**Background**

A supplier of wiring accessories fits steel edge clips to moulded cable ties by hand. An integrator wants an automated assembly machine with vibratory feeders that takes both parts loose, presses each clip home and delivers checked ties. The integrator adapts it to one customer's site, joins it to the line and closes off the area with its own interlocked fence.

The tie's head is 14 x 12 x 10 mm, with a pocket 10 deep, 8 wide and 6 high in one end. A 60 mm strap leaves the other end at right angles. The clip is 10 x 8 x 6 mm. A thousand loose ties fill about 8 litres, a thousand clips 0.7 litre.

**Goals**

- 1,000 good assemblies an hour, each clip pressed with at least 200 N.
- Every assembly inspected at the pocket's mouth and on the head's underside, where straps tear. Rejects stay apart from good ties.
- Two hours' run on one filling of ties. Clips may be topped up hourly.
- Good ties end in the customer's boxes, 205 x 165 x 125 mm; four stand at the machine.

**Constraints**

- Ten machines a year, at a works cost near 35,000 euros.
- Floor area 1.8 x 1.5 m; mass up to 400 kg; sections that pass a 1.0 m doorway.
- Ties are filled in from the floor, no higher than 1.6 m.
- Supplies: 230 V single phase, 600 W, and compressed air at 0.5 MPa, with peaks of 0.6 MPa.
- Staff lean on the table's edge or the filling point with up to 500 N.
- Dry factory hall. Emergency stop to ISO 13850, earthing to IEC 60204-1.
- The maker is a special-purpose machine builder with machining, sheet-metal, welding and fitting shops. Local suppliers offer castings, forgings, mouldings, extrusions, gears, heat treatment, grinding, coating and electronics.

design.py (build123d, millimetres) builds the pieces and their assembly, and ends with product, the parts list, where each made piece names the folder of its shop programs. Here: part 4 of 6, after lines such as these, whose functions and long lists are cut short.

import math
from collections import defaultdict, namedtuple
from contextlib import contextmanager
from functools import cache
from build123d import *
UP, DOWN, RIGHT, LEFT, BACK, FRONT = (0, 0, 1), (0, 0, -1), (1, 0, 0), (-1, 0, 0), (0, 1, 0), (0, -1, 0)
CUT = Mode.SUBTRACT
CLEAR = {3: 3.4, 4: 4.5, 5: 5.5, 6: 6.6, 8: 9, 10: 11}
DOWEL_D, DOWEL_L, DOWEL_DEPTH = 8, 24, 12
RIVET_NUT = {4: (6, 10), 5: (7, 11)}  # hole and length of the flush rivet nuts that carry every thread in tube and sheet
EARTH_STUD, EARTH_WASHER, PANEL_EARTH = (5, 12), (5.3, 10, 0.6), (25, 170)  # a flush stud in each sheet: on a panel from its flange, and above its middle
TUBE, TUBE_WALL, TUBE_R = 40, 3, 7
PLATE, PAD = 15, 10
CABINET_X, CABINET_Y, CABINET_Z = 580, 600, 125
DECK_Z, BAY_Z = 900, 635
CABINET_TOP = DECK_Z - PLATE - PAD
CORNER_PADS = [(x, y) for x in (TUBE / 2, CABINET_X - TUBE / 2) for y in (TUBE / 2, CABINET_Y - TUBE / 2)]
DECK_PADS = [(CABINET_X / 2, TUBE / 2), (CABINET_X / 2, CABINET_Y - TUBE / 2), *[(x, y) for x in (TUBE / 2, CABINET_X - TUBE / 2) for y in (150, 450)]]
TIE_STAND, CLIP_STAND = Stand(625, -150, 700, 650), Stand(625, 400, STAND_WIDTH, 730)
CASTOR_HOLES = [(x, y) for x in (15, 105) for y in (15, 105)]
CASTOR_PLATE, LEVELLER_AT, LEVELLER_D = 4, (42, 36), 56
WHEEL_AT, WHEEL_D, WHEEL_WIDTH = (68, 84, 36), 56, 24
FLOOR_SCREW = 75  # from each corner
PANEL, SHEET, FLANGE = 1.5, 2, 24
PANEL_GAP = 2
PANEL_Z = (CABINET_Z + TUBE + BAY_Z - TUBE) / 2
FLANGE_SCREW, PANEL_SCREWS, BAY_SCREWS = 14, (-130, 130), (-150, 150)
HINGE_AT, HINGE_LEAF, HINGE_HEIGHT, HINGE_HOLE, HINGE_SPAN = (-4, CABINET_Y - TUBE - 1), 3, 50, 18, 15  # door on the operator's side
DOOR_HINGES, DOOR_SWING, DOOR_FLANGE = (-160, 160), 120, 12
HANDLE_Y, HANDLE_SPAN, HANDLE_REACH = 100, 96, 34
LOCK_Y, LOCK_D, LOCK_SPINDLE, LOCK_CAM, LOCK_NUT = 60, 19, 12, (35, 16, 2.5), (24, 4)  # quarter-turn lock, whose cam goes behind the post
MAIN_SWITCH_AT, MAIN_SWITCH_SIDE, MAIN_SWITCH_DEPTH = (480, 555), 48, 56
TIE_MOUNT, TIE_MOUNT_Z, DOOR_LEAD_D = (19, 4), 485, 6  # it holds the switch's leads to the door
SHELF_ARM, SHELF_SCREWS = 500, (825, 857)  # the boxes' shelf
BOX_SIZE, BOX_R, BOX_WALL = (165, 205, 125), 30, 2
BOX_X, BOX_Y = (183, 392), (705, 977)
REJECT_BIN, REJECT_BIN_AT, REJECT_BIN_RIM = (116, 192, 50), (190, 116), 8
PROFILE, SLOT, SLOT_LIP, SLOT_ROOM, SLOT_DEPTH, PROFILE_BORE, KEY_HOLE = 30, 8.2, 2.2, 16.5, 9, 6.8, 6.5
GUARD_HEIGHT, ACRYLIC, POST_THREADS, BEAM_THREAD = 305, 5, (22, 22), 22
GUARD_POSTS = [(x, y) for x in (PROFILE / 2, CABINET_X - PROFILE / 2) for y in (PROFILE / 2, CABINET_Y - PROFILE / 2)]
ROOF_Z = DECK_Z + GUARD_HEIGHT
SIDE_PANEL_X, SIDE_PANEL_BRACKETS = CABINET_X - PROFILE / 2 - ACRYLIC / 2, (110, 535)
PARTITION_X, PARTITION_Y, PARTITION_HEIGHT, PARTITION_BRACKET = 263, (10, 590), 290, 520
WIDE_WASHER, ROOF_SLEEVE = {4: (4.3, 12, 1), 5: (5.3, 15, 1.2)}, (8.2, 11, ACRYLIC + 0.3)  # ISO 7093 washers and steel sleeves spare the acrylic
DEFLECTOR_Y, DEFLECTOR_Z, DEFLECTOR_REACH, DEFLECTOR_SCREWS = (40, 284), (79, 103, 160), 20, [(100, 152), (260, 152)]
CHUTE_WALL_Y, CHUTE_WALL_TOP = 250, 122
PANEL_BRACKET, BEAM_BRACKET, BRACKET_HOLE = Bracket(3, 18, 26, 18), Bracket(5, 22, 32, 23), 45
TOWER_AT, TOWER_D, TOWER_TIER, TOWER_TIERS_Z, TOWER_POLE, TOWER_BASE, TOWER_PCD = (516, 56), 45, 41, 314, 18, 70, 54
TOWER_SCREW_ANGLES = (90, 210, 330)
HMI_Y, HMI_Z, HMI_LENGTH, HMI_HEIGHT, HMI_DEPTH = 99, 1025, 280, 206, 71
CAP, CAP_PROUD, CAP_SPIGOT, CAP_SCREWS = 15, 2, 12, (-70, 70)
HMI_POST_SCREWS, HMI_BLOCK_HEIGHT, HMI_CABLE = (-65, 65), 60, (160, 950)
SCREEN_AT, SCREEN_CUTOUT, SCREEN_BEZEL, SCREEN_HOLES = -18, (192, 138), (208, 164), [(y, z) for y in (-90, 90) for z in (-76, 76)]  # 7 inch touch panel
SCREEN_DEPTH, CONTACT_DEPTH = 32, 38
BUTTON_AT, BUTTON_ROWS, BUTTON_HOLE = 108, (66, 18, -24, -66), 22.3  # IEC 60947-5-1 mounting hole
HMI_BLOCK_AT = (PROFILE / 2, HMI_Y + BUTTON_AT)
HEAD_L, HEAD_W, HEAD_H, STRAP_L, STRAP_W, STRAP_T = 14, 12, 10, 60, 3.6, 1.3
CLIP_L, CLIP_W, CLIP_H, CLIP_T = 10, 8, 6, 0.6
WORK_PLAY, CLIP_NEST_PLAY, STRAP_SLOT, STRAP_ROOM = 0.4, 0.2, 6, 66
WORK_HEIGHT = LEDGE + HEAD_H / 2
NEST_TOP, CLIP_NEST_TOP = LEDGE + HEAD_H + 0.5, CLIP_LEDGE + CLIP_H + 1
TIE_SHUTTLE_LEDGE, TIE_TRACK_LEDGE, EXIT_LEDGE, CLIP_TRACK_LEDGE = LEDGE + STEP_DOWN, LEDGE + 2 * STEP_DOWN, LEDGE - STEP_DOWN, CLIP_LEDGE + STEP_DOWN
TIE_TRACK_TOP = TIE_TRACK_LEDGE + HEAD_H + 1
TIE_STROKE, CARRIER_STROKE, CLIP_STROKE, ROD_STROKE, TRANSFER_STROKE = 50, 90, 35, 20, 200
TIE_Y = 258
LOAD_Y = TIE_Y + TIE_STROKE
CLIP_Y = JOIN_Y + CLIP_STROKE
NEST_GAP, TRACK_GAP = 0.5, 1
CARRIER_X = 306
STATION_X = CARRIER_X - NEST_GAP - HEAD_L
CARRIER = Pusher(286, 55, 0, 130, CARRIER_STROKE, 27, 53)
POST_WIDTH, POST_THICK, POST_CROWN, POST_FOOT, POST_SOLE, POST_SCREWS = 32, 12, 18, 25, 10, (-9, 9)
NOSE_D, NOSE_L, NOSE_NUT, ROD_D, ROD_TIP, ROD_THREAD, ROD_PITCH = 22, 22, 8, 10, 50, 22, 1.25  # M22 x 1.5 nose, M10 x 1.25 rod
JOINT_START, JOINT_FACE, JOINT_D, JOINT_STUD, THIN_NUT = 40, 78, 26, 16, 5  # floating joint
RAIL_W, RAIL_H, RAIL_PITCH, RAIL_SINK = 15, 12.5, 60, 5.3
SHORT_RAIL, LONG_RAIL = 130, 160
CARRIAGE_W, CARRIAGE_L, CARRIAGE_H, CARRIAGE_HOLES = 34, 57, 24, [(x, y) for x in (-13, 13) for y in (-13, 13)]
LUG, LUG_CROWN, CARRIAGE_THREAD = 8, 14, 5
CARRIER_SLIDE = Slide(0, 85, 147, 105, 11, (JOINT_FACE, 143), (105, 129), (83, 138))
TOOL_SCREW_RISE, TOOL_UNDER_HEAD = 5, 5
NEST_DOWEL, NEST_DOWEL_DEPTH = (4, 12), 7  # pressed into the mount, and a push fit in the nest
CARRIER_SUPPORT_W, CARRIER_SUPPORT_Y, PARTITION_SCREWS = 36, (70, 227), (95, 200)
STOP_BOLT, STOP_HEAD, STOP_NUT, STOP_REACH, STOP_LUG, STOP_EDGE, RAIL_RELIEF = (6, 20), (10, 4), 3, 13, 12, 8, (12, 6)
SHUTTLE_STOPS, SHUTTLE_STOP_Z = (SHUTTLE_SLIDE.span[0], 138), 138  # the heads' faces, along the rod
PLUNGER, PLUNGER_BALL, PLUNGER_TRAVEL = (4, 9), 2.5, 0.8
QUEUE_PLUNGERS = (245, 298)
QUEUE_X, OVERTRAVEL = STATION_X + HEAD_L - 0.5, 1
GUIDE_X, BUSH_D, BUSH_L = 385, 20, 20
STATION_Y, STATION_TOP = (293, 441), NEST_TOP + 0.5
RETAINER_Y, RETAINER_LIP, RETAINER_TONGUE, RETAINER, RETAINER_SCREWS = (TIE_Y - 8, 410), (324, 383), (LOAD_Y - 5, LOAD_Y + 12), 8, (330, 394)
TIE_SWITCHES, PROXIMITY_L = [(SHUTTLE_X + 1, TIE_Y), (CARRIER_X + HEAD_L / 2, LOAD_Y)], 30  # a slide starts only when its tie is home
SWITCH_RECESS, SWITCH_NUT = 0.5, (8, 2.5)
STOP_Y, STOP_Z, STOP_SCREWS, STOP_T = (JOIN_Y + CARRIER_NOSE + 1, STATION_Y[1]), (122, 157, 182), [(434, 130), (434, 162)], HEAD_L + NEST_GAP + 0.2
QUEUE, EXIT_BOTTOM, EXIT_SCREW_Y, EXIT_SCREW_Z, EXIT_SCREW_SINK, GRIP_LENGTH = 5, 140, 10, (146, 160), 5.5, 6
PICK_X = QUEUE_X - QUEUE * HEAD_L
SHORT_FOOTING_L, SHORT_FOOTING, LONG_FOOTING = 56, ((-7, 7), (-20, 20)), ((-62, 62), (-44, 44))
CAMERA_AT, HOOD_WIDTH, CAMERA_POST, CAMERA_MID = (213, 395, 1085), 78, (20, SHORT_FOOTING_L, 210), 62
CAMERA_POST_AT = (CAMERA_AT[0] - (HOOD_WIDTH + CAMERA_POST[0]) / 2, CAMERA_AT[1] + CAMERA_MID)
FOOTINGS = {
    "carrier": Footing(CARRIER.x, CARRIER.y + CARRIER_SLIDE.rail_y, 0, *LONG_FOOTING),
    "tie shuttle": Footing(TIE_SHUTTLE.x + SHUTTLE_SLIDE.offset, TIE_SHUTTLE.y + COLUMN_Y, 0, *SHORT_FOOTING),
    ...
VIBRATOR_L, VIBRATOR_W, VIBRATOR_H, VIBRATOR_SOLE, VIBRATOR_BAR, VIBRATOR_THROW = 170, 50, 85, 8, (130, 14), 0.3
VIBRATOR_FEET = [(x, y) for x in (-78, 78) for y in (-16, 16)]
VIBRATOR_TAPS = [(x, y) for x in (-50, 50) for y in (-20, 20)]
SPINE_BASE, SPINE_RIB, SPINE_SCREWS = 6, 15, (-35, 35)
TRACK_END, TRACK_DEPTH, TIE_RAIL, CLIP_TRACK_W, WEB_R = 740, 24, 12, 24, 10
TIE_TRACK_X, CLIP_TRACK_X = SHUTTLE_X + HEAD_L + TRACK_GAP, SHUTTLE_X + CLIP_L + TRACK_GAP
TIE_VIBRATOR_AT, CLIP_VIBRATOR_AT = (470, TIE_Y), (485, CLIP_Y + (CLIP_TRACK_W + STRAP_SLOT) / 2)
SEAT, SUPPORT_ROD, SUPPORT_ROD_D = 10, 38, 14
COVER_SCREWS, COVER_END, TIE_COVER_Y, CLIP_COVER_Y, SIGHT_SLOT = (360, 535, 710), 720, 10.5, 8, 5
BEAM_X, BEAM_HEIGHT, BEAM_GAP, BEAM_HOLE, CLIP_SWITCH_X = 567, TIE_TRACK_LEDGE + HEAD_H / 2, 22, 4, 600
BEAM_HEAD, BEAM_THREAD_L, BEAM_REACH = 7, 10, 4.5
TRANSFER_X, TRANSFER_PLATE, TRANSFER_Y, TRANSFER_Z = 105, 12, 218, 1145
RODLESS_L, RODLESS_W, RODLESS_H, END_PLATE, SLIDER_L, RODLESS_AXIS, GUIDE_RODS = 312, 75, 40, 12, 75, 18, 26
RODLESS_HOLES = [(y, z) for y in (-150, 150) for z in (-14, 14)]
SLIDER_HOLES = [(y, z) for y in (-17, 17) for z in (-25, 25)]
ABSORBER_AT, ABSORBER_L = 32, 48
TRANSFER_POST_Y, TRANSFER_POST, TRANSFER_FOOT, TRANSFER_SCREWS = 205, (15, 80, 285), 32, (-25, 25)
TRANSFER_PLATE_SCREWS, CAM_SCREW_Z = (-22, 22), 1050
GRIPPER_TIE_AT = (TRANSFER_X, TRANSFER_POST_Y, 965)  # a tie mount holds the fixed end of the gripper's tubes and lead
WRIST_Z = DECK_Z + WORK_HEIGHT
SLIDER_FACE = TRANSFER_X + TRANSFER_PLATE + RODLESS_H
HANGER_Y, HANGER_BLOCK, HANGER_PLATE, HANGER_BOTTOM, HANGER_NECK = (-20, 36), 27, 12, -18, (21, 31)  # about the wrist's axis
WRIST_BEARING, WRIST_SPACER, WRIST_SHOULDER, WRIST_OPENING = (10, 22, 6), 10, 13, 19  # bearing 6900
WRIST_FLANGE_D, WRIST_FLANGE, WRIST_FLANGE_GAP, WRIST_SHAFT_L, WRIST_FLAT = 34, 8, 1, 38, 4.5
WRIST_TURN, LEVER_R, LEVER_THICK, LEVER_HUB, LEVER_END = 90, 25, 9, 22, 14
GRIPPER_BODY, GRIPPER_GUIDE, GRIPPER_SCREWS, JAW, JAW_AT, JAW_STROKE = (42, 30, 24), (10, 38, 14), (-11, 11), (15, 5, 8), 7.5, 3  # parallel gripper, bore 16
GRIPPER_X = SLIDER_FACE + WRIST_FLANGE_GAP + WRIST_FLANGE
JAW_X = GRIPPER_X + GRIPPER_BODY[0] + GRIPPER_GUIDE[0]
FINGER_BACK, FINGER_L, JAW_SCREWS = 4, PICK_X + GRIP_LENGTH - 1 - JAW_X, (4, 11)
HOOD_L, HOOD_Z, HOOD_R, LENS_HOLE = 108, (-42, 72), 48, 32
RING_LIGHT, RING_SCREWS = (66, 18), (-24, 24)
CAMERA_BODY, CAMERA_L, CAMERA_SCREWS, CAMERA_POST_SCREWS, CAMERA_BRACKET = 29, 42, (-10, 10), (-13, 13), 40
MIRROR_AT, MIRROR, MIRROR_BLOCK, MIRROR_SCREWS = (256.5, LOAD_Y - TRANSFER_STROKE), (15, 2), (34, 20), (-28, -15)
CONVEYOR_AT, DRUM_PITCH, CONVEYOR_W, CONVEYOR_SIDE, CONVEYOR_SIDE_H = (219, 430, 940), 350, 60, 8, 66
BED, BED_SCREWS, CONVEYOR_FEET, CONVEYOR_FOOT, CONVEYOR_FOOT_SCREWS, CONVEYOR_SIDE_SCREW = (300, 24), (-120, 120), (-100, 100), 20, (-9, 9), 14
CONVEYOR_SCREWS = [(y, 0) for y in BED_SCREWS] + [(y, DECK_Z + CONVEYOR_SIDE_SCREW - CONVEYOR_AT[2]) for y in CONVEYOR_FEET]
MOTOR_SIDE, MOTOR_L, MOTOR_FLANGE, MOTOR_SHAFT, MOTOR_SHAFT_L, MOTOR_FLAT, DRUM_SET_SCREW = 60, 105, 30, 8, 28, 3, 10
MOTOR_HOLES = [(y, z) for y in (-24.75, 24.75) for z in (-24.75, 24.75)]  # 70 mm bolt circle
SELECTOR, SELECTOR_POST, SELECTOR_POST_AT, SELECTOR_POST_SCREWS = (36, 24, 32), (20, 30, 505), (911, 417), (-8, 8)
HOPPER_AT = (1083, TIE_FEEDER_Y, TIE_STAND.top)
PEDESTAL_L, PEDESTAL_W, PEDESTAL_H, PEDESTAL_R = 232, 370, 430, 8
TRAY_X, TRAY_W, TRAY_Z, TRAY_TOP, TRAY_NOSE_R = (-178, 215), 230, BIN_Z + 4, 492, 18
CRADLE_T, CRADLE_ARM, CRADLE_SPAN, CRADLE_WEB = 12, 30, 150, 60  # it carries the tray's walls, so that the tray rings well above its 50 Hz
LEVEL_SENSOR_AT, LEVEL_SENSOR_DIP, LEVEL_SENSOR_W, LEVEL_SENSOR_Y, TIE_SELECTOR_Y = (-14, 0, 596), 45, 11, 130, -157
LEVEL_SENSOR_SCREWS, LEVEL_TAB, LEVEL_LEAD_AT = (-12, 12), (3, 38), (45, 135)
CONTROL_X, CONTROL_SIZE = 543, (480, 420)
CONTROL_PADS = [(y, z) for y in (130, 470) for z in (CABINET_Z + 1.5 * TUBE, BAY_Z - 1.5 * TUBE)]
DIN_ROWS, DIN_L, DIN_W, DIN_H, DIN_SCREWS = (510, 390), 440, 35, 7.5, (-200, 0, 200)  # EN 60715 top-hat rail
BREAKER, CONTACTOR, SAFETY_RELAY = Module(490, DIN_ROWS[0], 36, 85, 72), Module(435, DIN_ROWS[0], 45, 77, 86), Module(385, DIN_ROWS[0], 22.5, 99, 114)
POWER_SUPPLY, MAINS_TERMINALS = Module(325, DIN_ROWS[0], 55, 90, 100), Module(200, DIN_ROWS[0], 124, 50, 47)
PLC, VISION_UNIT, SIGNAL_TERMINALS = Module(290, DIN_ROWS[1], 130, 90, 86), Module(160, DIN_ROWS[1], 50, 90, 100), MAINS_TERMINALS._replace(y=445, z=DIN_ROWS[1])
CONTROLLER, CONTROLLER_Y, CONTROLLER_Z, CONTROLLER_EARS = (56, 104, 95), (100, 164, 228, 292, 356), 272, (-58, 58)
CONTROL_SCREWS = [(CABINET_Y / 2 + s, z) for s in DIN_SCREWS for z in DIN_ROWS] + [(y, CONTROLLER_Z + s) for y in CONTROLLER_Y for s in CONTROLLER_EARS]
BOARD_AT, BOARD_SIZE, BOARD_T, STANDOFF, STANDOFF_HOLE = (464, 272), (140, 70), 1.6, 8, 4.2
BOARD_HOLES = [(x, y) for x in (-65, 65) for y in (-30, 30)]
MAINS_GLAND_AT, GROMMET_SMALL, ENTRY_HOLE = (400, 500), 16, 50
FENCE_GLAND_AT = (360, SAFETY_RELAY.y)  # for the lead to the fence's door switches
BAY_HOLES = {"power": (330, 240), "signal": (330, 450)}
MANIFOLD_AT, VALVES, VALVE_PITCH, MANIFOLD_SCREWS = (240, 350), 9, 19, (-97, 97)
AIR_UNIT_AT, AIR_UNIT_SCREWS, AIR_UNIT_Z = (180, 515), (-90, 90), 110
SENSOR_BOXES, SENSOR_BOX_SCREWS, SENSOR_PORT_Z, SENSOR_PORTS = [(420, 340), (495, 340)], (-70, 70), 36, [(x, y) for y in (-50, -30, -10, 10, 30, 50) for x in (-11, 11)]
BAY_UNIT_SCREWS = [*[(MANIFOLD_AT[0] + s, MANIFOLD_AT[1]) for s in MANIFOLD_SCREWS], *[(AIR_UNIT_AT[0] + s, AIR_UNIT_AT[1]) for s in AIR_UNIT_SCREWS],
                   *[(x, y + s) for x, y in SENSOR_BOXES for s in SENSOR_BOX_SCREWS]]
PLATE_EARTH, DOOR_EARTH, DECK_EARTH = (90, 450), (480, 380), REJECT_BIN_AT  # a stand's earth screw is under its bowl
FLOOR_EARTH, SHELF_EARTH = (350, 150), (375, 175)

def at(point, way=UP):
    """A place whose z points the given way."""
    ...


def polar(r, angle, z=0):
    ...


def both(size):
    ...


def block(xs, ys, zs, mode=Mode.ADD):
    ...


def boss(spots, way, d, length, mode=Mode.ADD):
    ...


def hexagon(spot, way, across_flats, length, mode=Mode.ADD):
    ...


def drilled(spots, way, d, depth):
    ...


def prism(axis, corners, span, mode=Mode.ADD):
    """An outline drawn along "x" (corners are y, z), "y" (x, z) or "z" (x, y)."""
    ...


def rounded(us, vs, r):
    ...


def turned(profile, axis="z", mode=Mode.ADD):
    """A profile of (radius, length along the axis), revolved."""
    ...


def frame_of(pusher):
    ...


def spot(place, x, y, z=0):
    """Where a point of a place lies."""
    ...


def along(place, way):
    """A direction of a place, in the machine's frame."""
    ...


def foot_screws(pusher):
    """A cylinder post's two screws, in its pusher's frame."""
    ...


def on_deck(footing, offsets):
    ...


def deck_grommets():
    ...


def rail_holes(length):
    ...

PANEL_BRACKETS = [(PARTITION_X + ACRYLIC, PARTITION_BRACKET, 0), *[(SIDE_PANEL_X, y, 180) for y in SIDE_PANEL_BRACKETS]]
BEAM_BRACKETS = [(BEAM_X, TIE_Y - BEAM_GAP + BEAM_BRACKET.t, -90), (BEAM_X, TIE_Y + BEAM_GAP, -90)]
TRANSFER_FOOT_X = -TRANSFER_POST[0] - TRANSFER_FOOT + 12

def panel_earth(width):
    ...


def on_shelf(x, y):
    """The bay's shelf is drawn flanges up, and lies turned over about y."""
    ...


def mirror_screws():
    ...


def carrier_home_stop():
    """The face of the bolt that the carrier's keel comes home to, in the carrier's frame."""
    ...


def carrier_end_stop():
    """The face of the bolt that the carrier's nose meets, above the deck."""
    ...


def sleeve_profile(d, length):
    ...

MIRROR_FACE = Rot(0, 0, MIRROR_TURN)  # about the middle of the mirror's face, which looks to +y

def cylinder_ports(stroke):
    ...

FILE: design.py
@cache
def make_contact_block():
    with BuildPart() as p:
        boss([(0, 0, 0)], UP, 29, 18)
        block(both(29), both(29), (18, CONTACT_DEPTH))
        drilled([(0, 0, 0)], UP, 22, 18)
    return p.part


@cache
def make_main_switch_knob():
    with BuildPart() as p:
        prism("z", rounded(both(MAIN_SWITCH_SIDE), both(MAIN_SWITCH_SIDE), 4), (0, 5))
        turned([(0, -18), (11, -18), (11, 0), (19, 0), (19, 14), (0, 14)])
        prism("z", rounded(both(38), both(10), 3), (14, 28))
        drilled([(10, -5, 21)], BACK, 6, 10)  # for a padlock
    return p.part


@cache
def make_cable_tie_mount():
    side, height = TIE_MOUNT
    with BuildPart() as p:
        prism("z", rounded(both(side), both(side), 2), (0, height))
        prism("y", rounded(both(2 * DOOR_LEAD_D + 3), (height - 1.5, height + DOOR_LEAD_D + 1.5), 4), both(4))
        prism("y", rounded(both(2 * DOOR_LEAD_D + 0.4), (height, height + DOOR_LEAD_D + 0.2), 3), both(4), CUT)
    return p.part


@cache
def make_main_switch():
    with BuildPart() as p:
        boss([(0, 0, 0)], UP, 29, 18)
        block(both(MAIN_SWITCH_SIDE), both(MAIN_SWITCH_SIDE), (18, MAIN_SWITCH_DEPTH))
        drilled([(0, 0, 0)], UP, 22, 18)
    return p.part


@cache
def make_tower_pole():
    r, pole = TOWER_D / 2, TOWER_POLE / 2
    with BuildPart() as p:
        turned([(5, 0), (TOWER_BASE / 2, 0), (TOWER_BASE / 2, 4), (19, 4), (12.5, 12), (12.5, 46), (pole, 46), (pole, TOWER_TIERS_Z - 66), (13, TOWER_TIERS_Z - 66),
                (r, TOWER_TIERS_Z - 52), (r, TOWER_TIERS_Z), (0, TOWER_TIERS_Z), (0, TOWER_TIERS_Z - 20), (5, TOWER_TIERS_Z - 20)])
        drilled([polar(TOWER_PCD / 2, a) for a in TOWER_SCREW_ANGLES], UP, CLEAR[4], 4)
    return p.part


@cache
def make_lamp_tier():
    with BuildPart() as p:
        turned([(0, 0), *sleeve_profile(TOWER_D, TOWER_TIER), (0, TOWER_TIER)])
    return p.part


@cache
def make_tower_cap():
    with BuildPart() as p:
        turned([(0, 0), (TOWER_D / 2, 0), (TOWER_D / 2, 3, 2), (0, 3)])
    return p.part


@cache
def make_camera():
    """It looks toward -y; the origin is the middle of its body."""
    with BuildPart() as p:
        block(both(CAMERA_BODY), both(CAMERA_L), both(CAMERA_BODY))
        boss([(0, 0, 0)], FRONT, CAMERA_BODY - 1, CAMERA_MID - 4)
        drilled([(-CAMERA_BODY / 2, y, 0) for y in CAMERA_SCREWS], RIGHT, 3, 5)
    return p.part


@cache
def make_ring_light():
    r, height = RING_LIGHT[0] / 2, RING_LIGHT[1]
    with BuildPart() as p:
        turned([(LENS_HOLE / 2, 0), (r, 0), (r, -height), (r - 3, -height), (LENS_HOLE / 2, 8 - height)], "y")
        drilled([(0, 0, z) for z in RING_SCREWS], FRONT, 3, 8)
    return p.part


@cache
def make_mirror():
    with BuildPart() as p:
        block(both(MIRROR[0]), (-MIRROR[1], 0), both(MIRROR[0]))
    return p.part


@cache
def make_proximity_switch():
    with BuildPart() as p:
        boss([(0, 0, 0)], DOWN, 5, PROXIMITY_L)
    return p.part


@cache
def make_beam_sensor():
    """Its lead leaves the hexagon sideways."""
    with BuildPart() as p:
        boss([(0, 0, 0)], DOWN, 6, BEAM_THREAD_L)
        hexagon((0, 0, 0), UP, 10, BEAM_HEAD)
    return p.part


def sensor_body(length, width, height):
    """It lies on y = 0 and looks toward -x."""
    with BuildPart() as p:
        block((10 - length, 10), (0, width), both(height))
        drilled([(0, 0, z) for z in LEVEL_SENSOR_SCREWS], BACK, CLEAR[3], width)
    return p.part


@cache
def make_level_sensor():
    return sensor_body(20, LEVEL_SENSOR_W, 32)


@cache
def make_selector_sensor():
    return sensor_body(*SELECTOR)


# ---------------------------------------------------------------- fitting list: each copy's place, body and step, in the order of assembly

places, bodies, joins, order, springs, stop_bolts = defaultdict(list), defaultdict(list, frame=[]), [], [], [], defaultdict(list)
benches = [order]
HERE = Location()


def copy(piece, place, body="frame"):
    places[piece].append(place)
    bodies[body].append(name := f"{piece}-{len(places[piece])}")
    return name


def step(names, way=UP, travel=60, path=None, **how):
    benches[-1].append({"put": names} | ({} if not benches[-1] else {"path": path} if path else {"from": way, "travel": travel}) | how)


def fit(piece, place, way=UP, travel=60, body="frame", **how):
    step([name := copy(piece, place, body)], way, travel, **how)
    return name


def fit_all(piece, several, way=UP, travel=60, body="frame", **how):
    step(names := [copy(piece, place, body) for place in several], way, travel, **how)
    return names


def screws(kind, m, length, place, points, out, body="frame", **how):
    """Screws whose heads bear at those points of a place and look that way."""
    return fit_all(f"{kind} screw M{m}x{length}", [place * at(p, out) for p in points], along(place, out), length + 4, body, **how)


def nuts(piece, place, points, out, body="frame", travel=20, **how):
    return fit_all(piece, [place * at(p, out) for p in points], along(place, out), travel, body, **how)


def join(kind, piece, *others):
    joins.extend([piece, other, kind] for other in others)


def washed(m, place, points, out):
    """Wide washers on acrylic; gives the points on their outer faces."""
    nuts(f"Wide washer M{m}", place, points, out, travel=12)
    return [tuple(Vector(p) + Vector(out) * WIDE_WASHER[m][2]) for p in points]


def rivet_nuts(m, host, place, points, out):
    """They are set from that side, after coating."""
    join("crimp", host, *fit_all(f"Rivet nut M{m}", [place * at(p, -Vector(out)) for p in points], along(place, out), RIVET_NUT[m][1] + 4))


@contextmanager
def bench(name, way=UP, travel=100, **how):
    """What is built aside and then put on as one."""
    benches.append([])
    yield
    steps = benches.pop()
    benches[-1].append({"group": name, "steps": steps})
    step([f"@{name}"], way, travel, **how)


def locked(piece, nut, place, reach, travel):
    """A threaded part whose shoulder stands that far out of a face, and its lock nut on the face."""
    with bench(f"{piece.lower()} {len(places[piece]) + 1}", along(place, UP), travel):
        name = fit(piece, place * Pos(0, 0, reach))
        fit(nut, place, along(place, DOWN), travel)
    return name


def stop_bolt(body, place, point, way):
    """Its head's face lies at that point of a place, and looks that way."""
    lug = place * at(point, way) * Pos(0, 0, -STOP_REACH)
    stop_bolts[body].append(locked("Stop bolt", "Stop nut", lug, STOP_REACH - STOP_HEAD[1], STOP_BOLT[1]))


def plunger(place, body="frame", pressed=0):
    ball = place * Pos(0, 0, PLUNGER_TRAVEL - pressed - PLUNGER_BALL / 2)
    step([copy("Ball plunger", place, body), copy("Plunger ball", ball, body)], along(place, DOWN), 2 * PLUNGER[1])


def earth_screw(length, place, point, out):
    """Its serrated washer bites through the paint."""
    nuts("Serrated washer", place, [point], out, travel=12)
    screws("Button", 5, length, place, [Vector(point) + Vector(out) * EARTH_WASHER[2]], out)


def earthed_sheet(piece, place, stud, t):
    """A sheet on z = 0 of its place, with the stud, washer and nut of its earth wire."""
    sheet = fit(piece, place)
    join("press", fit("Earth stud", place * Pos(*stud), along(place, DOWN), 20), sheet)
    nuts("Serrated washer", place * Pos(*stud), [(0, 0, t)], UP)
    nuts("Nut M5", place * Pos(*stud), [(0, 0, t + EARTH_WASHER[2])], UP)
    return sheet


def corners(x, y, length, width):
    """The four corners of a frame, each with x and y pointing inward."""
    return [Pos(x + u, y + v) * Rot(0, 0, a) for u, v, a in ((0, 0, 0), (length, 0, 90), (length, width, 180), (0, width, 270))]


def weld_ring(turns, sizes, pieces, z):
    rails = []
    for corner, length, piece in zip(turns, sizes * 2, pieces * 2):
        rails.append(fit(piece, corner * Pos(length / 2, TUBE / 2, z + TUBE / 2), along(corner, FRONT)))
    for k in range(4):
        join("weld", rails[k], rails[k - 1])
    return rails


def weld_frame(turns, sizes, rails, posts, plate, bottom, top, between=None):
    """Mitred rings, posts and corner plates, MIG welded; gives the upper ring."""
    low, upright = weld_ring(turns, sizes, rails, bottom), []
    for k, (corner, post) in enumerate(zip(turns, posts)):
        middle = (TUBE / 2, TUBE / 2, (bottom + top) / 2)
        upright.append(fit(post, corner * Plane(origin=middle, x_dir=UP, z_dir=BACK).location))
        join("weld", upright[k], low[k], low[k - 1])
        join("weld", fit(plate, corner * Pos(0, 0, bottom), DOWN), low[k], low[k - 1])
    if between:
        between(low, upright)
    high = weld_ring(turns, sizes, rails, top - TUBE)
    for k in range(4):
        join("weld", upright[k], high[k], high[k - 1])
    return high


def hinge_holes(side, x):
    return [(x, HINGE_AT[1] + side * HINGE_HOLE, PANEL_Z + h + s) for h in DOOR_HINGES for s in (-HINGE_SPAN, HINGE_SPAN)]


def fit_cabinet():
    turns, sizes = corners(0, 0, CABINET_X, CABINET_Y), (CABINET_X, CABINET_Y)

    def bay(low, posts):
        rails = []
        for k, (corner, length, piece) in enumerate(zip(turns, sizes * 2, ("Bay front rail", "Bay side rail") * 2)):
            rails.append(fit(piece, corner * Pos(length / 2, TUBE / 2, BAY_Z - TUBE / 2), along(corner, FRONT)))
            join("weld", rails[k], posts[k], posts[(k + 1) % 4])
        for y, z in CONTROL_PADS:
            join("weld", fit("Pad", Pos(CONTROL_X + SHEET + PAD, y, z) * Rot(0, -90, 0), LEFT), low[1] if z < PANEL_Z else rails[1])
        for x in BOX_X:
            join("weld", fit("Shelf arm", Pos(x, CABINET_Y - TUBE + SHELF_ARM / 2, BAY_Z + TUBE / 2) * Rot(0, 0, 90)), rails[2])

    with bench("cabinet"):
        high = weld_frame(turns, sizes, ("Cabinet front rail", "Cabinet side rail"), ("Cabinet post",) * 3 + ("Hinge post",), "Castor plate", CABINET_Z, CABINET_TOP, bay)
        for x, y in CORNER_PADS + DECK_PADS:
            join("weld", fit("Pad", Pos(x, y, CABINET_TOP)), high[0 if y < TUBE else 2 if y > CABINET_Y - TUBE else 3 if x < TUBE else 1])
        posts = [*(f"Cabinet post-{k}" for k in (1, 2, 3)), "Hinge post-1"]
        for k, (corner, length) in enumerate(zip(turns, sizes * 2)):
            for post, x, out in ((posts[k], TUBE, RIGHT), (posts[(k + 1) % 4], length - TUBE, LEFT))[k == 3:]:
                rivet_nuts(5, post, corner, [(x, FLANGE_SCREW, PANEL_Z + s) for s in PANEL_SCREWS], out)
        rivet_nuts(5, posts[3], HERE, hinge_holes(1, 0), LEFT)
        for k, (corner, x) in enumerate(zip(turns[::2], BOX_X), 1):
            rivet_nuts(5, f"Bay front rail-{k}", corner, [(CABINET_X / 2 + s, TUBE, BAY_Z - FLANGE_SCREW) for s in BAY_SCREWS], BACK)
            rivet_nuts(5, f"Shelf arm-{k}", HERE, [(x, y, BAY_Z + TUBE) for y in SHELF_SCREWS], UP)
        for corner in turns:
            step([copy("Castor", corner), copy("Castor wheel", corner * Pos(*WHEEL_AT))], DOWN)
            screws("Cap", 6, 16, corner, [(x, y, CABINET_Z - PLATE - CASTOR_PLATE) for x, y in CASTOR_HOLES], DOWN)
    with bench("floor", path=[(0, 0, 60), (-CABINET_X, 0, 0)]):
        earthed_sheet("Cabinet floor", Pos(0, 0, CABINET_Z), FLOOR_EARTH, PANEL)
    for g in (MAINS_GLAND_AT, FENCE_GLAND_AT):
        fit("Mains gland", at((*g, CABINET_Z), DOWN), DOWN, 50)
        nuts("Gland nut", HERE, [(*g, CABINET_Z + PANEL)], UP)
    screws("Button", 5, 10, HERE, [spot(c, FLOOR_SCREW, FLOOR_SCREW, CABINET_Z + PANEL) for c in turns], UP)
    for k, (corner, length, piece) in enumerate(zip(turns, sizes * 2, ("Front panel", "Feeder side panel", "Front panel")), 1):
        with bench(f"panel {k}", along(corner, FRONT)):
            earthed_sheet(piece, corner * Pos(length / 2, 0, PANEL_Z) * Rot(-90, 0, 0), panel_earth(length - 2 * TUBE), PANEL)
        for x, out in ((TUBE + PANEL, RIGHT), (length - TUBE - PANEL, LEFT)):
            screws("Button", 5, 8, corner, [(x, FLANGE_SCREW, PANEL_Z + s) for s in PANEL_SCREWS], out, path=[along(corner, (100 * out[0], 0, 0)), along(corner, (0, 100, 0)), (-CABINET_X, 0, 0)])
    with bench("shelf", path=[(0, 0, 100), (-CABINET_X, 0, 0)]):
        shelf = earthed_sheet("Bay shelf", Pos(CABINET_X / 2, CABINET_Y / 2, BAY_Z) * Rot(0, 180, 0), on_shelf(*SHELF_EARTH), SHEET)
    for y, out in ((TUBE + SHEET, BACK), (CABINET_Y - TUBE - SHEET, FRONT)):
        screws("Button", 5, 8, HERE, [(CABINET_X / 2 + x, y, BAY_Z - FLANGE_SCREW) for x in BAY_SCREWS], out, path=[(0, 20 * out[1], 0), (0, 0, -60), (-CABINET_X, 0, 0)])
    for name, xy in BAY_HOLES.items():
        join("snap", fit(f"{name.capitalize()} entry plate", Pos(*xy, BAY_Z), UP, 20), shelf)
    rivet_nuts(4, shelf, HERE, [(x, y, BAY_Z) for x, y in BAY_UNIT_SCREWS], UP)


def on_plate(y, z, out=0):
    """A place on the control plate, with z toward the door."""
    return Plane(origin=(CONTROL_X - out, y, z), x_dir=FRONT, z_dir=LEFT).location


def fit_controls():
    with bench("control plate", LEFT, CONTROL_X + 40):
        plate = fit("Control plate", on_plate(CABINET_Y / 2, PANEL_Z))
        rivet_nuts(4, plate, HERE, [(CONTROL_X, y, z) for y, z in CONTROL_SCREWS], LEFT)
        rivet_nuts(5, plate, HERE, [(CONTROL_X, *PLATE_EARTH)], LEFT)
        earth_screw(8, HERE, (CONTROL_X, *PLATE_EARTH), LEFT)
        for name in fit_all("Standoff", [on_plate(BOARD_AT[0] + x, BOARD_AT[1] + y, -SHEET) for x, y in BOARD_HOLES], RIGHT, 20):
            join("press", name, plate)
        fit("Valve board", on_plate(*BOARD_AT, STANDOFF - SHEET), LEFT)
        screws("Button", 3, 6, on_plate(*BOARD_AT), [(x, y, STANDOFF - SHEET + BOARD_T) for x, y in BOARD_HOLES], UP)
        rows = ({"Breaker": BREAKER, "Contactor": CONTACTOR, "Safety relay": SAFETY_RELAY, "Power supply": POWER_SUPPLY, "Terminal strip": MAINS_TERMINALS},
                {"Terminal strip": SIGNAL_TERMINALS, "PLC": PLC, "Vision unit": VISION_UNIT})
        for z, modules in zip(DIN_ROWS, rows):
            rail = fit("DIN rail", on_plate(CABINET_Y / 2, z), LEFT)
            screws("Button", 4, 6, on_plate(CABINET_Y / 2, z), [(x, 0, 1) for x in DIN_SCREWS], UP)
            for piece, module in modules.items():
                join("snap", fit(piece, on_plate(module.y, z), LEFT, 130), rail)
        fit_all("Vibrator controller", [on_plate(y, CONTROLLER_Z) for y in CONTROLLER_Y], LEFT, 120)
        screws("Button", 4, 6, HERE, [(CONTROL_X - 2, y, CONTROLLER_Z + s) for y in CONTROLLER_Y for s in CONTROLLER_EARS], LEFT)
    screws("Button", 6, 10, HERE, [(CONTROL_X, y, z) for y, z in CONTROL_PADS], LEFT)
    units = (("Valve manifold", MANIFOLD_AT, 30, 26), ("Air service unit", AIR_UNIT_AT, 8, 3), *[("Sensor box", xy, 20, 16) for xy in SENSOR_BOXES])
    for k, (piece, xy, length, height) in enumerate(units):
        fit(piece, Pos(*xy, BAY_Z), UP, 300)
        screws("Cap", 4, length, HERE, [(x, y, BAY_Z + height) for x, y in BAY_UNIT_SCREWS[2 * k:2 * k + 2]], UP)


def fit_door():
    """It is hooked in behind the post by its lock, and swung home on the hinges' side."""
    hinges, lock = [Pos(*HINGE_AT, PANEL_Z + h) for h in DOOR_HINGES], Plane(origin=(0, LOCK_Y, PANEL_Z), x_dir=FRONT, z_dir=RIGHT).location
    fit_all("Door catch", [Pos(FLANGE_SCREW, TUBE, PANEL_Z + s) for s in PANEL_SCREWS], LEFT)
    screws("Button", 5, 20, HERE, [(FLANGE_SCREW, TUBE + 14, PANEL_Z + s) for s in PANEL_SCREWS], BACK)
    with bench("door", turn={"at": (0, TUBE + PANEL_GAP, PANEL_Z), "axis": UP, "angle": 10}, path=[(0, 15, 0), (-150, 0, 0)]):
        door = fit("Door", Pos(0, 0, PANEL_Z), body="door")
        join("glue", door, fit("Cable tie mount", Plane(origin=(PANEL, MAIN_SWITCH_AT[0], TIE_MOUNT_Z), x_dir=BACK, z_dir=RIGHT).location, RIGHT, 20, "door"))
        fit("Door handle", Pos(0, HANDLE_Y, PANEL_Z), LEFT, body="door")
        screws("Button", 5, 10, HERE, [(PANEL, HANDLE_Y, PANEL_Z + z) for z in both(HANDLE_SPAN)], RIGHT, "door")
        fit("Door lock", lock, LEFT, body="door")
        nuts("Lock nut", lock, [(0, 0, PANEL)], UP, "door", 50)
        fit("Lock cam", lock, RIGHT, body="lock")
        fit("Main switch knob", at((0, *MAIN_SWITCH_AT), LEFT), LEFT, 30, "door")
        nuts("Main switch", HERE, [(PANEL, *MAIN_SWITCH_AT)], RIGHT, "door", 30)
        for place in hinges:
            step([copy("Hinge frame leaf", place), copy("Hinge door leaf", place, "door")], LEFT)
        screws("Button", 5, 12, HERE, hinge_holes(-1, -HINGE_LEAF), LEFT, "door")
        screws("Button", 5, 10, HERE, [(0, *DOOR_EARTH)], LEFT, "door")
        nuts("Nut M5", HERE, [*hinge_holes(-1, PANEL), (PANEL, *DOOR_EARTH)], RIGHT, "door")
    screws("Button", 5, 8, HERE, hinge_holes(1, -HINGE_LEAF), LEFT)


def fit_bare_deck():
    deck = fit("Deck", Pos(0, 0, DECK_Z))
    join("snap", deck, *fit_all("Deck grommet", [Pos(x, y, DECK_Z - PLATE) for x, y in deck_grommets()], UP, 30))
    fit_all("Guard post", [Pos(x, y, DECK_Z) for x, y in GUARD_POSTS])
    fit("Operator box block", Pos(*HMI_BLOCK_AT, DECK_Z))
    screws("Cap", 8, 25, HERE, [(x, y, DECK_Z - PLATE + 8.5) for x, y in (*GUARD_POSTS, HMI_BLOCK_AT)], DOWN)
    earth_screw(10, HERE, (*DECK_EARTH, DECK_Z - PLATE), DOWN)
    for piece, bracket, several in (("Panel bracket", PANEL_BRACKET, PANEL_BRACKETS), ("Beam sensor bracket", BEAM_BRACKET, BEAM_BRACKETS)):
        for x, y, a in several:
            name = fit(piece, place := Pos(x, y, DECK_Z) * Rot(0, 0, a), UP, 350)
            screws("Button", 5, 12, place, [(bracket.screw, 0, bracket.t)], UP)
            if bracket is PANEL_BRACKET:
                rivet_nuts(5, name, place, [(0, 0, BRACKET_HOLE)], LEFT)
    for s in (-1, 1):
        bracket = Plane(origin=(BEAM_X, TIE_Y + s * BEAM_GAP, DECK_Z + BEAM_HEIGHT), x_dir=RIGHT, z_dir=(0, s, 0)).location
        locked("Beam sensor", "Sensor nut", bracket, BEAM_REACH, 20)


@contextmanager
def standing(name, piece, place):
    """A unit that is built on that piece, gets its dowels pressed home, is set on the deck and screwed on from below."""
    footing = FOOTINGS[name]
    with bench(f"{name} unit", UP, 350):
        base = fit(piece, place)
        join("press", base, *fit_all("Dowel", [Pos(x, y, DECK_Z + DOWEL_DEPTH - DOWEL_L) for x, y in on_deck(footing, footing.dowels)], DOWN, 20))
        yield base
    screws("Cap", 6, 30, HERE, [(x, y, DECK_Z - PLATE) for x, y in on_deck(footing, footing.screws)], DOWN)

def fit_cylinder(pusher, body, post):
    """Post, cylinder and floating joint; a slide that is there already is pushed ahead to make room."""
    here = frame_of(pusher)
    axis, ahead, behind = here * Pos(0, 0, pusher.height), along(here, BACK), along(here, FRONT)
    sliding = {name: along(here, (0, pusher.stroke, 0)) for name in bodies[body]}
    fit(post, here, path=[along(here, (0, -POST_FOOT, 0)), (0, 0, 350)] if sliding else [(0, 0, 350)])
    screws("Cap", 6, 20, here, [(x, y, POST_SOLE) for x, y in foot_screws(pusher)], UP)
    with bench(f"{body} cylinder", behind, ROD_TIP + 20):
        step([copy(f"Cylinder 25x{pusher.stroke}", axis), copy(f"Piston 25x{pusher.stroke}", axis, body)])
        fit_all("Speed controller", [axis * at(q, DOWN) for q in cylinder_ports(pusher.stroke)], DOWN, 20)
    fit("Nose nut", axis * Plane(origin=(0, POST_THICK, 0), x_dir=UP, z_dir=BACK).location, ahead, 42)
    nuts("Rod nut", axis, [(0, JOINT_START - THIN_NUT, 0)], BACK, body)
    fit("Floating joint", axis, ahead, 14, body, **({"aside": sliding} if sliding else {}))
    if sliding:
        nuts("Rod nut", axis, [(0, JOINT_FACE + LUG, 0)], BACK, body, path=[along(here, (0, JOINT_STUD - LUG + 0.5, 0)), (0, 0, 200)])


def fit_feed_rod(pusher, body, rod):
    footing = FOOTINGS[body]
    place = Pos(footing.x, footing.y, DECK_Z) * Rot(0, 0, footing.heading)
    fit_cylinder(pusher, body, "Feed rod post")
    with standing(body, "Rod guide", place) as guide:
        for way in (BACK, FRONT):
            bush = place * Pos(0, 0, WORK_HEIGHT) * at((0, 0, 0), way) * Pos(0, 0, SHORT_FOOTING_L / 2 - BUSH_L)
            join("press", fit("Rod bush", bush, along(place, way), 30), guide)
    fit(rod, frame_of(pusher) * at((0, JOINT_FACE, WORK_HEIGHT), BACK), LEFT, pusher.x - JOINT_FACE - GUIDE_X + SHORT_FOOTING_L, body)


def fit_slide(pusher, slide, side, body, tool_x, thick):
    here, title, long, out = frame_of(pusher), body.capitalize(), slide is CARRIER_SLIDE, (-side, 0, 0)
    rail, length, top = here * Pos(side * slide.offset, 0), LONG_RAIL if long else SHORT_RAIL, slide.seat + CARRIAGE_H
    covered, *free = [(0, slide.rail_y + y, slide.seat + RAIL_H - RAIL_SINK) for y in rail_holes(length)]
    with standing(body, "Carrier support" if long else "Shuttle support", rail):
        with bench(f"{body} rail"):
            fit(f"Guide rail {length}", rail * Pos(0, slide.rail_y, slide.seat))
            carriage = fit("Carriage", rail * Pos(0, slide.carriage_y, slide.seat), along(here, BACK), length + 20, body)
        screws("Cap", 4, 16, rail, free, UP)
        screws("Cap", 4, 16, rail, [covered], UP, aside={carriage: along(here, (0, pusher.stroke, 0))})
        for point, way in zip([carrier_home_stop()] if long else [(0, y, SHUTTLE_STOP_Z) for y in SHUTTLE_STOPS], (BACK, FRONT)):
            stop_bolt(body, rail, point, way)
        with bench(f"{body} mount"):
            mount = fit(f"{title} mount", here, body=body)
            dowels = [(tool_x + side * NEST_DOWEL_DEPTH, y, top + TOOL_SCREW_RISE) for y in slide.tool_dowels]
            join("press", mount, *nuts("Nest dowel", here, dowels, out, body))
        screws("Cap", 4, slide.base + CARRIAGE_THREAD, rail, [(x, slide.carriage_y + y, top + slide.base) for x, y in CARRIAGE_HOLES], UP, body)
        fit(title, here * Pos(tool_x - thick * (side > 0), 0), along(here, out), NEST_DOWEL[1], body)
        screws("Cap", 4, 12, here, [(tool_x - side * TOOL_UNDER_HEAD, y, top + TOOL_SCREW_RISE) for y in slide.tool_screws], out, body)
        if long:
            plunger(at((CARRIER_X + HEAD_L / 2, LOAD_Y + HEAD_W / 2 + WORK_PLAY, WRIST_Z), FRONT), body)


CLIP_PROBE = (STATION_X + HEAD_L + STOP_T - SWITCH_RECESS, CLIP_Y, DECK_Z + WORK_HEIGHT)
TRACK_PROBE = (CLIP_SWITCH_X, CLIP_Y, DECK_Z + CLIP_TRACK_LEDGE - SWITCH_RECESS)


def fit_station():
    here = Pos(STATION_X, 0, DECK_Z)
    with standing("station", "Station plate", here):
        fit("Back exit rail", here * Pos(0, LOAD_Y), LEFT)
        fit("Front exit rail", here * Pos(0, LOAD_Y), LEFT)
        screws("Cap", 4, 16, here, [(HEAD_L - EXIT_SCREW_SINK, LOAD_Y + s * EXIT_SCREW_Y, z) for s in (-1, 1) for z in EXIT_SCREW_Z], RIGHT)
        fit("Clip stop", here * Pos(HEAD_L, 0), RIGHT)
        screws("Cap", 4, 20, here, [(HEAD_L + STOP_T - 5, y, z) for y, z in STOP_SCREWS], RIGHT)
        stop_bolt("carrier", Pos(0, 0, DECK_Z), carrier_end_stop(), FRONT)
        fit("Proximity switch", at(CLIP_PROBE, RIGHT), LEFT, 40)
        fit("Retainer", here * Pos(0, 0, STATION_TOP))
        screws("Cap", 5, 16, here, [(HEAD_L / 2, y, STATION_TOP + RETAINER) for y in RETAINER_SCREWS], UP)
        fit_all("Tie switch", [at((x, y, DECK_Z + STATION_TOP), DOWN) for x, y in TIE_SWITCHES], UP, 20)
        nuts("Switch nut", HERE, [(x, y, DECK_Z + STATION_TOP + RETAINER) for x, y in TIE_SWITCHES], UP, travel=PROXIMITY_L)
    fit("Partition", Pos(PARTITION_X, 0, DECK_Z), path=[(-40, 0, 0), (0, 0, 350)])
    screws("Button", 5, 12, HERE, washed(5, HERE, [(PARTITION_X, y, DECK_Z + BRACKET_HOLE) for y in (PARTITION_BRACKET, *(CARRIER.y + s for s in PARTITION_SCREWS))], LEFT), LEFT)


def fit_chute():
    """What hangs on the partition over the belt and the bin."""
    wall, glass = Pos(PARTITION_X, 0, DECK_Z), Pos(*MIRROR_AT, WRIST_Z)
    with bench("chute", UP, 350):  # TIG welded
        join("weld", fit("Drop deflector", wall), fit("Chute wall", wall * Pos(0, CHUTE_WALL_Y), LEFT))
    screws("Button", 4, 12, wall, [(-PANEL, y, z) for y, z in DEFLECTOR_SCREWS], LEFT)
    nuts("Nut M4", wall, washed(4, wall, [(ACRYLIC, y, z) for y, z in DEFLECTOR_SCREWS], RIGHT), RIGHT)
    with bench("mirror", LEFT):
        join("glue", fit("Mirror block", glass), fit("Mirror", glass * MIRROR_FACE, along(MIRROR_FACE, BACK), 20))
    screws("Button", 4, 12, wall, washed(4, wall, [(ACRYLIC, y, z) for y, z in mirror_screws()], RIGHT), RIGHT)


def fit_queue():
    for k in range(QUEUE - 1):
        tie = fit("Finished tie", Pos(QUEUE_X - (k + 0.5) * HEAD_L, LOAD_Y, DECK_Z + EXIT_LEDGE), LEFT, 80)
        join("rests", tie, *(("Back exit rail-1", "Front exit rail-1") if k else ("Station plate-1",)))
    for x in QUEUE_PLUNGERS:
        plunger(at((x, LOAD_Y, DECK_Z + EXIT_LEDGE + HEAD_H + WORK_PLAY), DOWN), pressed=(PLUNGER_TRAVEL - WORK_PLAY) * (x > PICK_X + HEAD_L))


def fit_vibrator(place, body, length):
    step([copy("Linear vibrator", place), copy("Vibrator bar", place, body)], UP, 350)
    screws("Cap", 5, length, place, [(x, y, VIBRATOR_SOLE) for x, y in VIBRATOR_FEET], UP)


def fit_track(body, vibrator, line, bars, head_y, length, top, cover_y):
    """The screws that draw track and spine together bear at head_y."""
    spine = vibrator * Pos(0, 0, VIBRATOR_H)
    fit("Track spine", spine, UP, 300, body)
    screws("Sunk", 4, 12, spine, [(x, y, SPINE_BASE) for x, y in VIBRATOR_TAPS], UP, body)
    names = [fit(bar, line, UP, 300, body) for bar in bars]
    holes = [(spine.position.X + x, head_y, spine.position.Z - DECK_Z + SPINE_BASE + SPINE_RIB / 2) for x in SPINE_SCREWS]
    screws("Cap", 5, length, line, holes, BACK if head_y > 0 else FRONT, body)
    work, start, pitch, ledge = ("Tie", TIE_TRACK_X + HEAD_L / 2 + 1, HEAD_L + NEST_GAP, TIE_TRACK_LEDGE) if len(bars) == 2 else ("Clip", CLIP_TRACK_X + 1, CLIP_L + NEST_GAP, CLIP_TRACK_LEDGE)
    for name in fit_all(work, [line * Pos(start + k * pitch, 0, ledge) for k in range(round((COVER_END - start) / pitch))], UP, 100, body):
        join("rests", name, *names)
    fit(f"{body.capitalize()} cover", line * Pos(0, 0, top), UP, 200, body)
    screws("Button", 3, 6, line, [(x, s * cover_y, top + SHEET) for x in COVER_SCREWS for s in (-1, 1)], UP, body)


TIE_VIBRATOR, CLIP_VIBRATOR = Pos(*TIE_VIBRATOR_AT, DECK_Z), Pos(*CLIP_VIBRATOR_AT, DECK_Z + SUPPORT_ROD + SEAT)


def fit_tracks():
    fit_vibrator(TIE_VIBRATOR, "tie track", 20)
    fit_track("tie track", TIE_VIBRATOR, Pos(0, TIE_Y, DECK_Z), ("Back tie rail", "Front tie rail"), -STRAP_SLOT / 2 - TIE_RAIL, 30, TIE_TRACK_TOP, TIE_COVER_Y)
    fit_all("Support rod", [CLIP_VIBRATOR * Pos(x, y, -SEAT - SUPPORT_ROD) for x, y in VIBRATOR_FEET], UP, 300)
    fit("Vibrator seat", CLIP_VIBRATOR * Pos(0, 0, -SEAT), UP, 300)
    fit_vibrator(CLIP_VIBRATOR, "clip track", 65)
    fit_track("clip track", CLIP_VIBRATOR, Pos(0, CLIP_Y, DECK_Z), ("Clip track",), CLIP_TRACK_W / 2 + STRAP_SLOT, 20, CLIP_NEST_TOP, CLIP_COVER_Y)
    fit("Proximity switch", at(TRACK_PROBE), DOWN, 40, "clip track")
    nuts("Switch nut", HERE, [(*TRACK_PROBE[:2], DECK_Z + CLIP_NEST_TOP - TRACK_DEPTH)], DOWN, "clip track")


def fit_bearing(name, place, way, outer_body, inner_body):
    step([outer := copy(f"{name} outer ring", place, outer_body), inner := copy(f"{name} inner ring", place, inner_body)], way, 30)
    return outer, inner


def fit_conveyor():
    """Each drum gets its bearings under the press, by their inner rings; the rest is only pushed together and screwed."""
    here, half = Pos(*CONVEYOR_AT), CONVEYOR_W / 2
    motor = here * Pos(-half - CONVEYOR_SIDE, DRUM_PITCH / 2)

    def drum(body, y):
        with bench(f"{body} with bearings", RIGHT, 40):
            name = fit("Drum", here * Plane(origin=(0, y, 0), x_dir=BACK, z_dir=RIGHT).location, body=body)
            for way in (LEFT, RIGHT):
                _, inner = fit_bearing("Drum bearing", here * at((way[0] * half, y, 0), way), way, "frame", body)
                join("press", name, inner)

    with bench("conveyor", path=[(-45, 0, 0), (0, 0, 350)]):
        fit("Conveyor side", here * Pos(-half, 0))
        drum("drive drum", DRUM_PITCH / 2)
        step([copy("Conveyor motor", motor), copy("Conveyor motor shaft", motor, "drive drum")], LEFT)
        screws("Cap", 4, 35, motor, [(-MOTOR_FLANGE, y, z) for y, z in MOTOR_HOLES], LEFT)
        screws("Set", 4, 10, here, [(DRUM_SET_SCREW - half, DRUM_PITCH / 2, MOTOR_FLAT + 10)], UP, "drive drum")
        fit("Conveyor bed", here, RIGHT)
        fit_all("Conveyor foot", [Pos(CONVEYOR_AT[0], CONVEYOR_AT[1] + y, DECK_Z) for y in CONVEYOR_FEET], RIGHT)
        screws("Button", 5, 16, here, [(-half - CONVEYOR_SIDE, y, z) for y, z in CONVEYOR_SCREWS], LEFT)
        drum("idler drum", -DRUM_PITCH / 2)
        fit("Belt", here, RIGHT, 80)
        fit("Conveyor side", here * Pos(half, 0) * Rot(0, 0, 180), RIGHT, 30)
        screws("Button", 5, 16, here, [(half + CONVEYOR_SIDE, y, z) for y, z in CONVEYOR_SCREWS], RIGHT)
    screws("Cap", 5, 25, HERE, [(CONVEYOR_AT[0] + x, CONVEYOR_AT[1] + y, DECK_Z - PLATE) for x in CONVEYOR_FOOT_SCREWS for y in CONVEYOR_FEET], DOWN)


WRIST = Pos(SLIDER_FACE, LOAD_Y, WRIST_Z) * Plane(origin=(0, 0, 0), x_dir=(0, *polar(1, -WRIST_TURN / 2)[:2]), z_dir=RIGHT).location
RODLESS = Pos(TRANSFER_X + TRANSFER_PLATE, TRANSFER_Y, TRANSFER_Z)


def fit_transfer():
    post, hanger, jaws = Pos(TRANSFER_X, TRANSFER_POST_Y, DECK_Z), Pos(SLIDER_FACE, LOAD_Y, WRIST_Z), Pos(JAW_X, LOAD_Y, WRIST_Z)
    width, sides = WRIST_BEARING[2], {"back jaw": jaws, "front jaw": jaws * Rot(180, 0, 0)}
    with bench("transfer", path=[(-25, 0, 0), (0, 0, 350)]):
        join("glue", fit("Transfer post", post), fit("Cable tie mount", Plane(origin=GRIPPER_TIE_AT, x_dir=BACK, z_dir=RIGHT).location, RIGHT, 20))
        fit("Transfer plate", Pos(TRANSFER_X, TRANSFER_Y, TRANSFER_Z), RIGHT)
        fit("Cam plate", Pos(TRANSFER_X, 0, WRIST_Z), RIGHT)
        rows = [TRANSFER_Z + s for s in TRANSFER_PLATE_SCREWS] + [CAM_SCREW_Z]
        screws("Cap", 6, 16, post, [(TRANSFER_PLATE - 6.5, y, z - DECK_Z) for y in TRANSFER_SCREWS for z in rows], RIGHT)
        step([copy("Rodless cylinder", RODLESS), copy("Rodless slider", RODLESS * Pos(0, TRANSFER_STROKE / 2), "transfer")], RIGHT)
        screws("Cap", 5, 35, RODLESS, [(RODLESS_H - 13, y, z) for y, z in RODLESS_HOLES], RIGHT)
        for s in (1, -1):
            fit("Shock absorber", RODLESS * at((ABSORBER_AT, s * (TRANSFER_STROKE + SLIDER_L) / 2, 0), (0, s, 0)), (0, s, 0), 30)
            nuts("Absorber nut", RODLESS, [(ABSORBER_AT, s * RODLESS_L / 2, 0)], (0, s, 0), travel=40)
        with bench("wrist", RIGHT):
            housing = fit("Wrist hanger", hanger, body="transfer")
            rear, _ = fit_bearing("Wrist bearing", WRIST * Pos(0, 0, -2 * width - WRIST_SPACER), RIGHT, "transfer", "wrist")
            fit("Bearing spacer", WRIST * Pos(0, 0, -width - WRIST_SPACER), RIGHT, 30, "transfer")
            front, _ = fit_bearing("Wrist bearing", WRIST * Pos(0, 0, -width), RIGHT, "transfer", "wrist")
            for outer in (rear, front):
                join("press", outer, housing)
            with bench("gripper", RIGHT):
                step([copy("Gripper", Pos(GRIPPER_X, LOAD_Y, WRIST_Z), "wrist"), *(copy("Gripper jaw", place, body) for body, place in sides.items())])
                fit("Wrist shaft", WRIST, LEFT, 30, "wrist")
                screws("Cap", 4, 10, hanger, [(WRIST_FLANGE_GAP + 4.5, y, 0) for y in GRIPPER_SCREWS], LEFT, "wrist")
                for body, place in sides.items():
                    fit("Finger", place, along(place, BACK), 20, body)
                    screws("Button", 3, 8, place, [(x, JAW_AT + JAW[1] + FINGER_BACK, 0) for x in JAW_SCREWS], BACK, body)
            fit("Wrist lever", lever := WRIST * Pos(0, 0, -WRIST_SHAFT_L), LEFT, 30, "wrist")
            screws("Set", 4, 6, lever, [(0, WRIST_FLAT + 6, LEVER_THICK / 2)], BACK, "wrist")
            fit("Cam follower", lever * Pos(LEVER_R, 0), LEFT, 20, "wrist")
        screws("Cap", 5, 16, RODLESS, [(RODLESS_H + HANGER_PLATE - 5.5, TRANSFER_STROKE / 2 + y, z) for y, z in SLIDER_HOLES], RIGHT, "transfer")
    screws("Cap", 6, 25, post, [(TRANSFER_FOOT_X, y, PLATE) for y in TRANSFER_SCREWS], UP)


def fit_camera():
    here, side = Pos(*CAMERA_AT), -HOOD_WIDTH / 2
    with standing("camera", "Camera post", Pos(*CAMERA_POST_AT, DECK_Z)):
        with bench("camera hood", RIGHT):
            join("weld", fit("Camera hood", here), fit("Camera hood cheek", here * Pos(side, 0), LEFT))
            fit("Ring light", here, FRONT)
            screws("Cap", 3, 8, here, [(0, SHEET, z) for z in RING_SCREWS], BACK)
            with bench("camera head", BACK, 120):
                fit("Camera", here * Pos(0, CAMERA_MID))
                fit("Camera bracket", here * Pos(side + SHEET, CAMERA_MID), LEFT)
                screws("Cap", 3, 16, here, [(-CAMERA_BODY / 2 - 12, CAMERA_MID + y, 0) for y in CAMERA_SCREWS], LEFT)
        screws("Cap", 5, 25, here, [(side - CAMERA_POST[0] + 5.5, CAMERA_MID, z) for z in CAMERA_POST_SCREWS], LEFT)


def fit_guard():
    box, front = Pos(0, HMI_Y, HMI_Z), -HMI_DEPTH
    ends = [(y, z) for y in both(HMI_LENGTH - CAP_SPIGOT) for z in CAP_SCREWS]
    for z in HMI_POST_SCREWS:
        fit("Slot nut", Pos(SLOT_LIP, PROFILE / 2, HMI_Z + z), UP, GUARD_HEIGHT)
    fit("Guard side panel", Pos(SIDE_PANEL_X, 0, DECK_Z), UP, GUARD_HEIGHT + 10)
    screws("Button", 5, 12, HERE, washed(5, HERE, [(SIDE_PANEL_X + ACRYLIC, y, DECK_Z + BRACKET_HOLE) for y in SIDE_PANEL_BRACKETS], RIGHT), RIGHT)
    for k, (corner, span) in enumerate(zip(corners(0, 0, CABINET_X, CABINET_Y), (CABINET_X, CABINET_Y) * 2)):
        with bench(f"guard beam {k + 1}"):
            line = corner * Pos(0, PROFILE / 2, ROOF_Z - PROFILE / 2)
            fit(("Guard front beam", "Guard side beam")[k % 2], line * Pos(PROFILE, 0) * Rot(0, 90, 0))
            screws("Button", 8, 20, line, [(PROFILE - SLOT_LIP, 0, 0)], LEFT)
            screws("Button", 8, 20, line, [(span - PROFILE + SLOT_LIP, 0, 0)], RIGHT)
    with bench("roof"):
        fit("Roof", Pos(0, 0, ROOF_Z))
        tower = Pos(*TOWER_AT, ROOF_Z + ACRYLIC)
        tiers = [copy(piece, tower * Pos(0, 0, TOWER_TIERS_Z + k * TOWER_TIER)) for k, piece in enumerate(("Green lamp", "Amber lamp", "Red lamp", "Tower cap"))]
        step([copy("Tower pole", tower), *tiers])
        screws("Button", 4, 16, tower, [polar(TOWER_PCD / 2, a, 4) for a in TOWER_SCREW_ANGLES], UP)
        nuts("Nut M4", tower, washed(4, tower, [polar(TOWER_PCD / 2, a, -ACRYLIC) for a in TOWER_SCREW_ANGLES], DOWN), DOWN)
    fit_all("Roof sleeve", [Pos(x, y, ROOF_Z) for x, y in GUARD_POSTS], UP, 12)
    screws("Button", 8, 16, HERE, [(x, y, ROOF_Z + ROOF_SLEEVE[2]) for x, y in GUARD_POSTS], UP)
    with bench("operator box", LEFT):
        shell = fit("Operator box shell", box)
        for s in (-1, 1):
            fit("Operator box cap", box * Pos(-HMI_DEPTH / 2, s * HMI_LENGTH / 2) * Rot(0, 0, 90 + 90 * s), (0, s, 0), 30)
        screws("Button", 4, 10, box, [(0, y, z) for y, z in ends], RIGHT)
        join("snap", fit("Small grommet", at((0, *HMI_CABLE), LEFT), RIGHT, 20), shell)
    screws("Button", 6, 10, HERE, [(-PANEL, PROFILE / 2, HMI_Z + z) for z in HMI_POST_SCREWS], LEFT)
    screws("Button", 6, 10, HERE, [(-PANEL, HMI_BLOCK_AT[1], DECK_Z + BRACKET_HOLE)], LEFT)
    with bench("operator panel", LEFT):
        fit("Operator box face", box * Pos(front, 0))
        fit("Touch panel", box * Pos(front, SCREEN_AT), LEFT)
        screws("Button", 4, 6, box, [(front + PANEL, SCREEN_AT + y, z) for y, z in SCREEN_HOLES], RIGHT)
        for piece, z in zip(("Emergency stop", "Start button", "Stop button", "Reset button"), BUTTON_ROWS):
            fit(piece, box * at((front, BUTTON_AT, z), LEFT), LEFT, 30)
        nuts("Contact block", box, [(front + PANEL, BUTTON_AT, z) for z in BUTTON_ROWS], RIGHT, travel=30)
    screws("Button", 4, 10, box, [(front, y, z) for y, z in ends], LEFT)


def fit_boxes():
    z = BAY_Z + TUBE
    shelf = fit("Box shelf", Pos(sum(BOX_X) / 2, sum(BOX_Y) / 2, z), path=[(0, 0, 20), (0, SHELF_ARM, 0)])
    screws("Button", 5, 8, HERE, [(x, y, z + SHEET) for x in BOX_X for y in SHELF_SCREWS], UP)
    for x in BOX_X:
        for y in BOX_Y:
            with bench(f"box {len(places['Parts box']) + 1}", path=[(0, 0, 30), (0, SHELF_ARM, 0)]):
                join("rests", box := fit("Parts box", Pos(x, y, z + SHEET)), shelf)
                if x == BOX_X[1]:
                    join("rests", fit("Pack of ties", Pos(x, y, z + SHEET + BOX_WALL), UP, 150), box)
    join("rests", fit("Reject bin", Pos(*REJECT_BIN_AT, DECK_Z), FRONT, 260), "Deck-1")


HOPPER, SELECTOR_FOOT = Pos(*HOPPER_AT), Pos(*SELECTOR_POST_AT, CLIP_STAND.top)
HOPPER_VIBRATOR = HOPPER * Pos(PEDESTAL_L / 2, 0, TRAY_Z - CRADLE_T - VIBRATOR_H)


def fit_sensor(piece, place, width, length):
    fit(piece, place, along(place, BACK))
    screws("Cap", 3, length, place, [(0, width, z) for z in LEVEL_SENSOR_SCREWS], BACK)
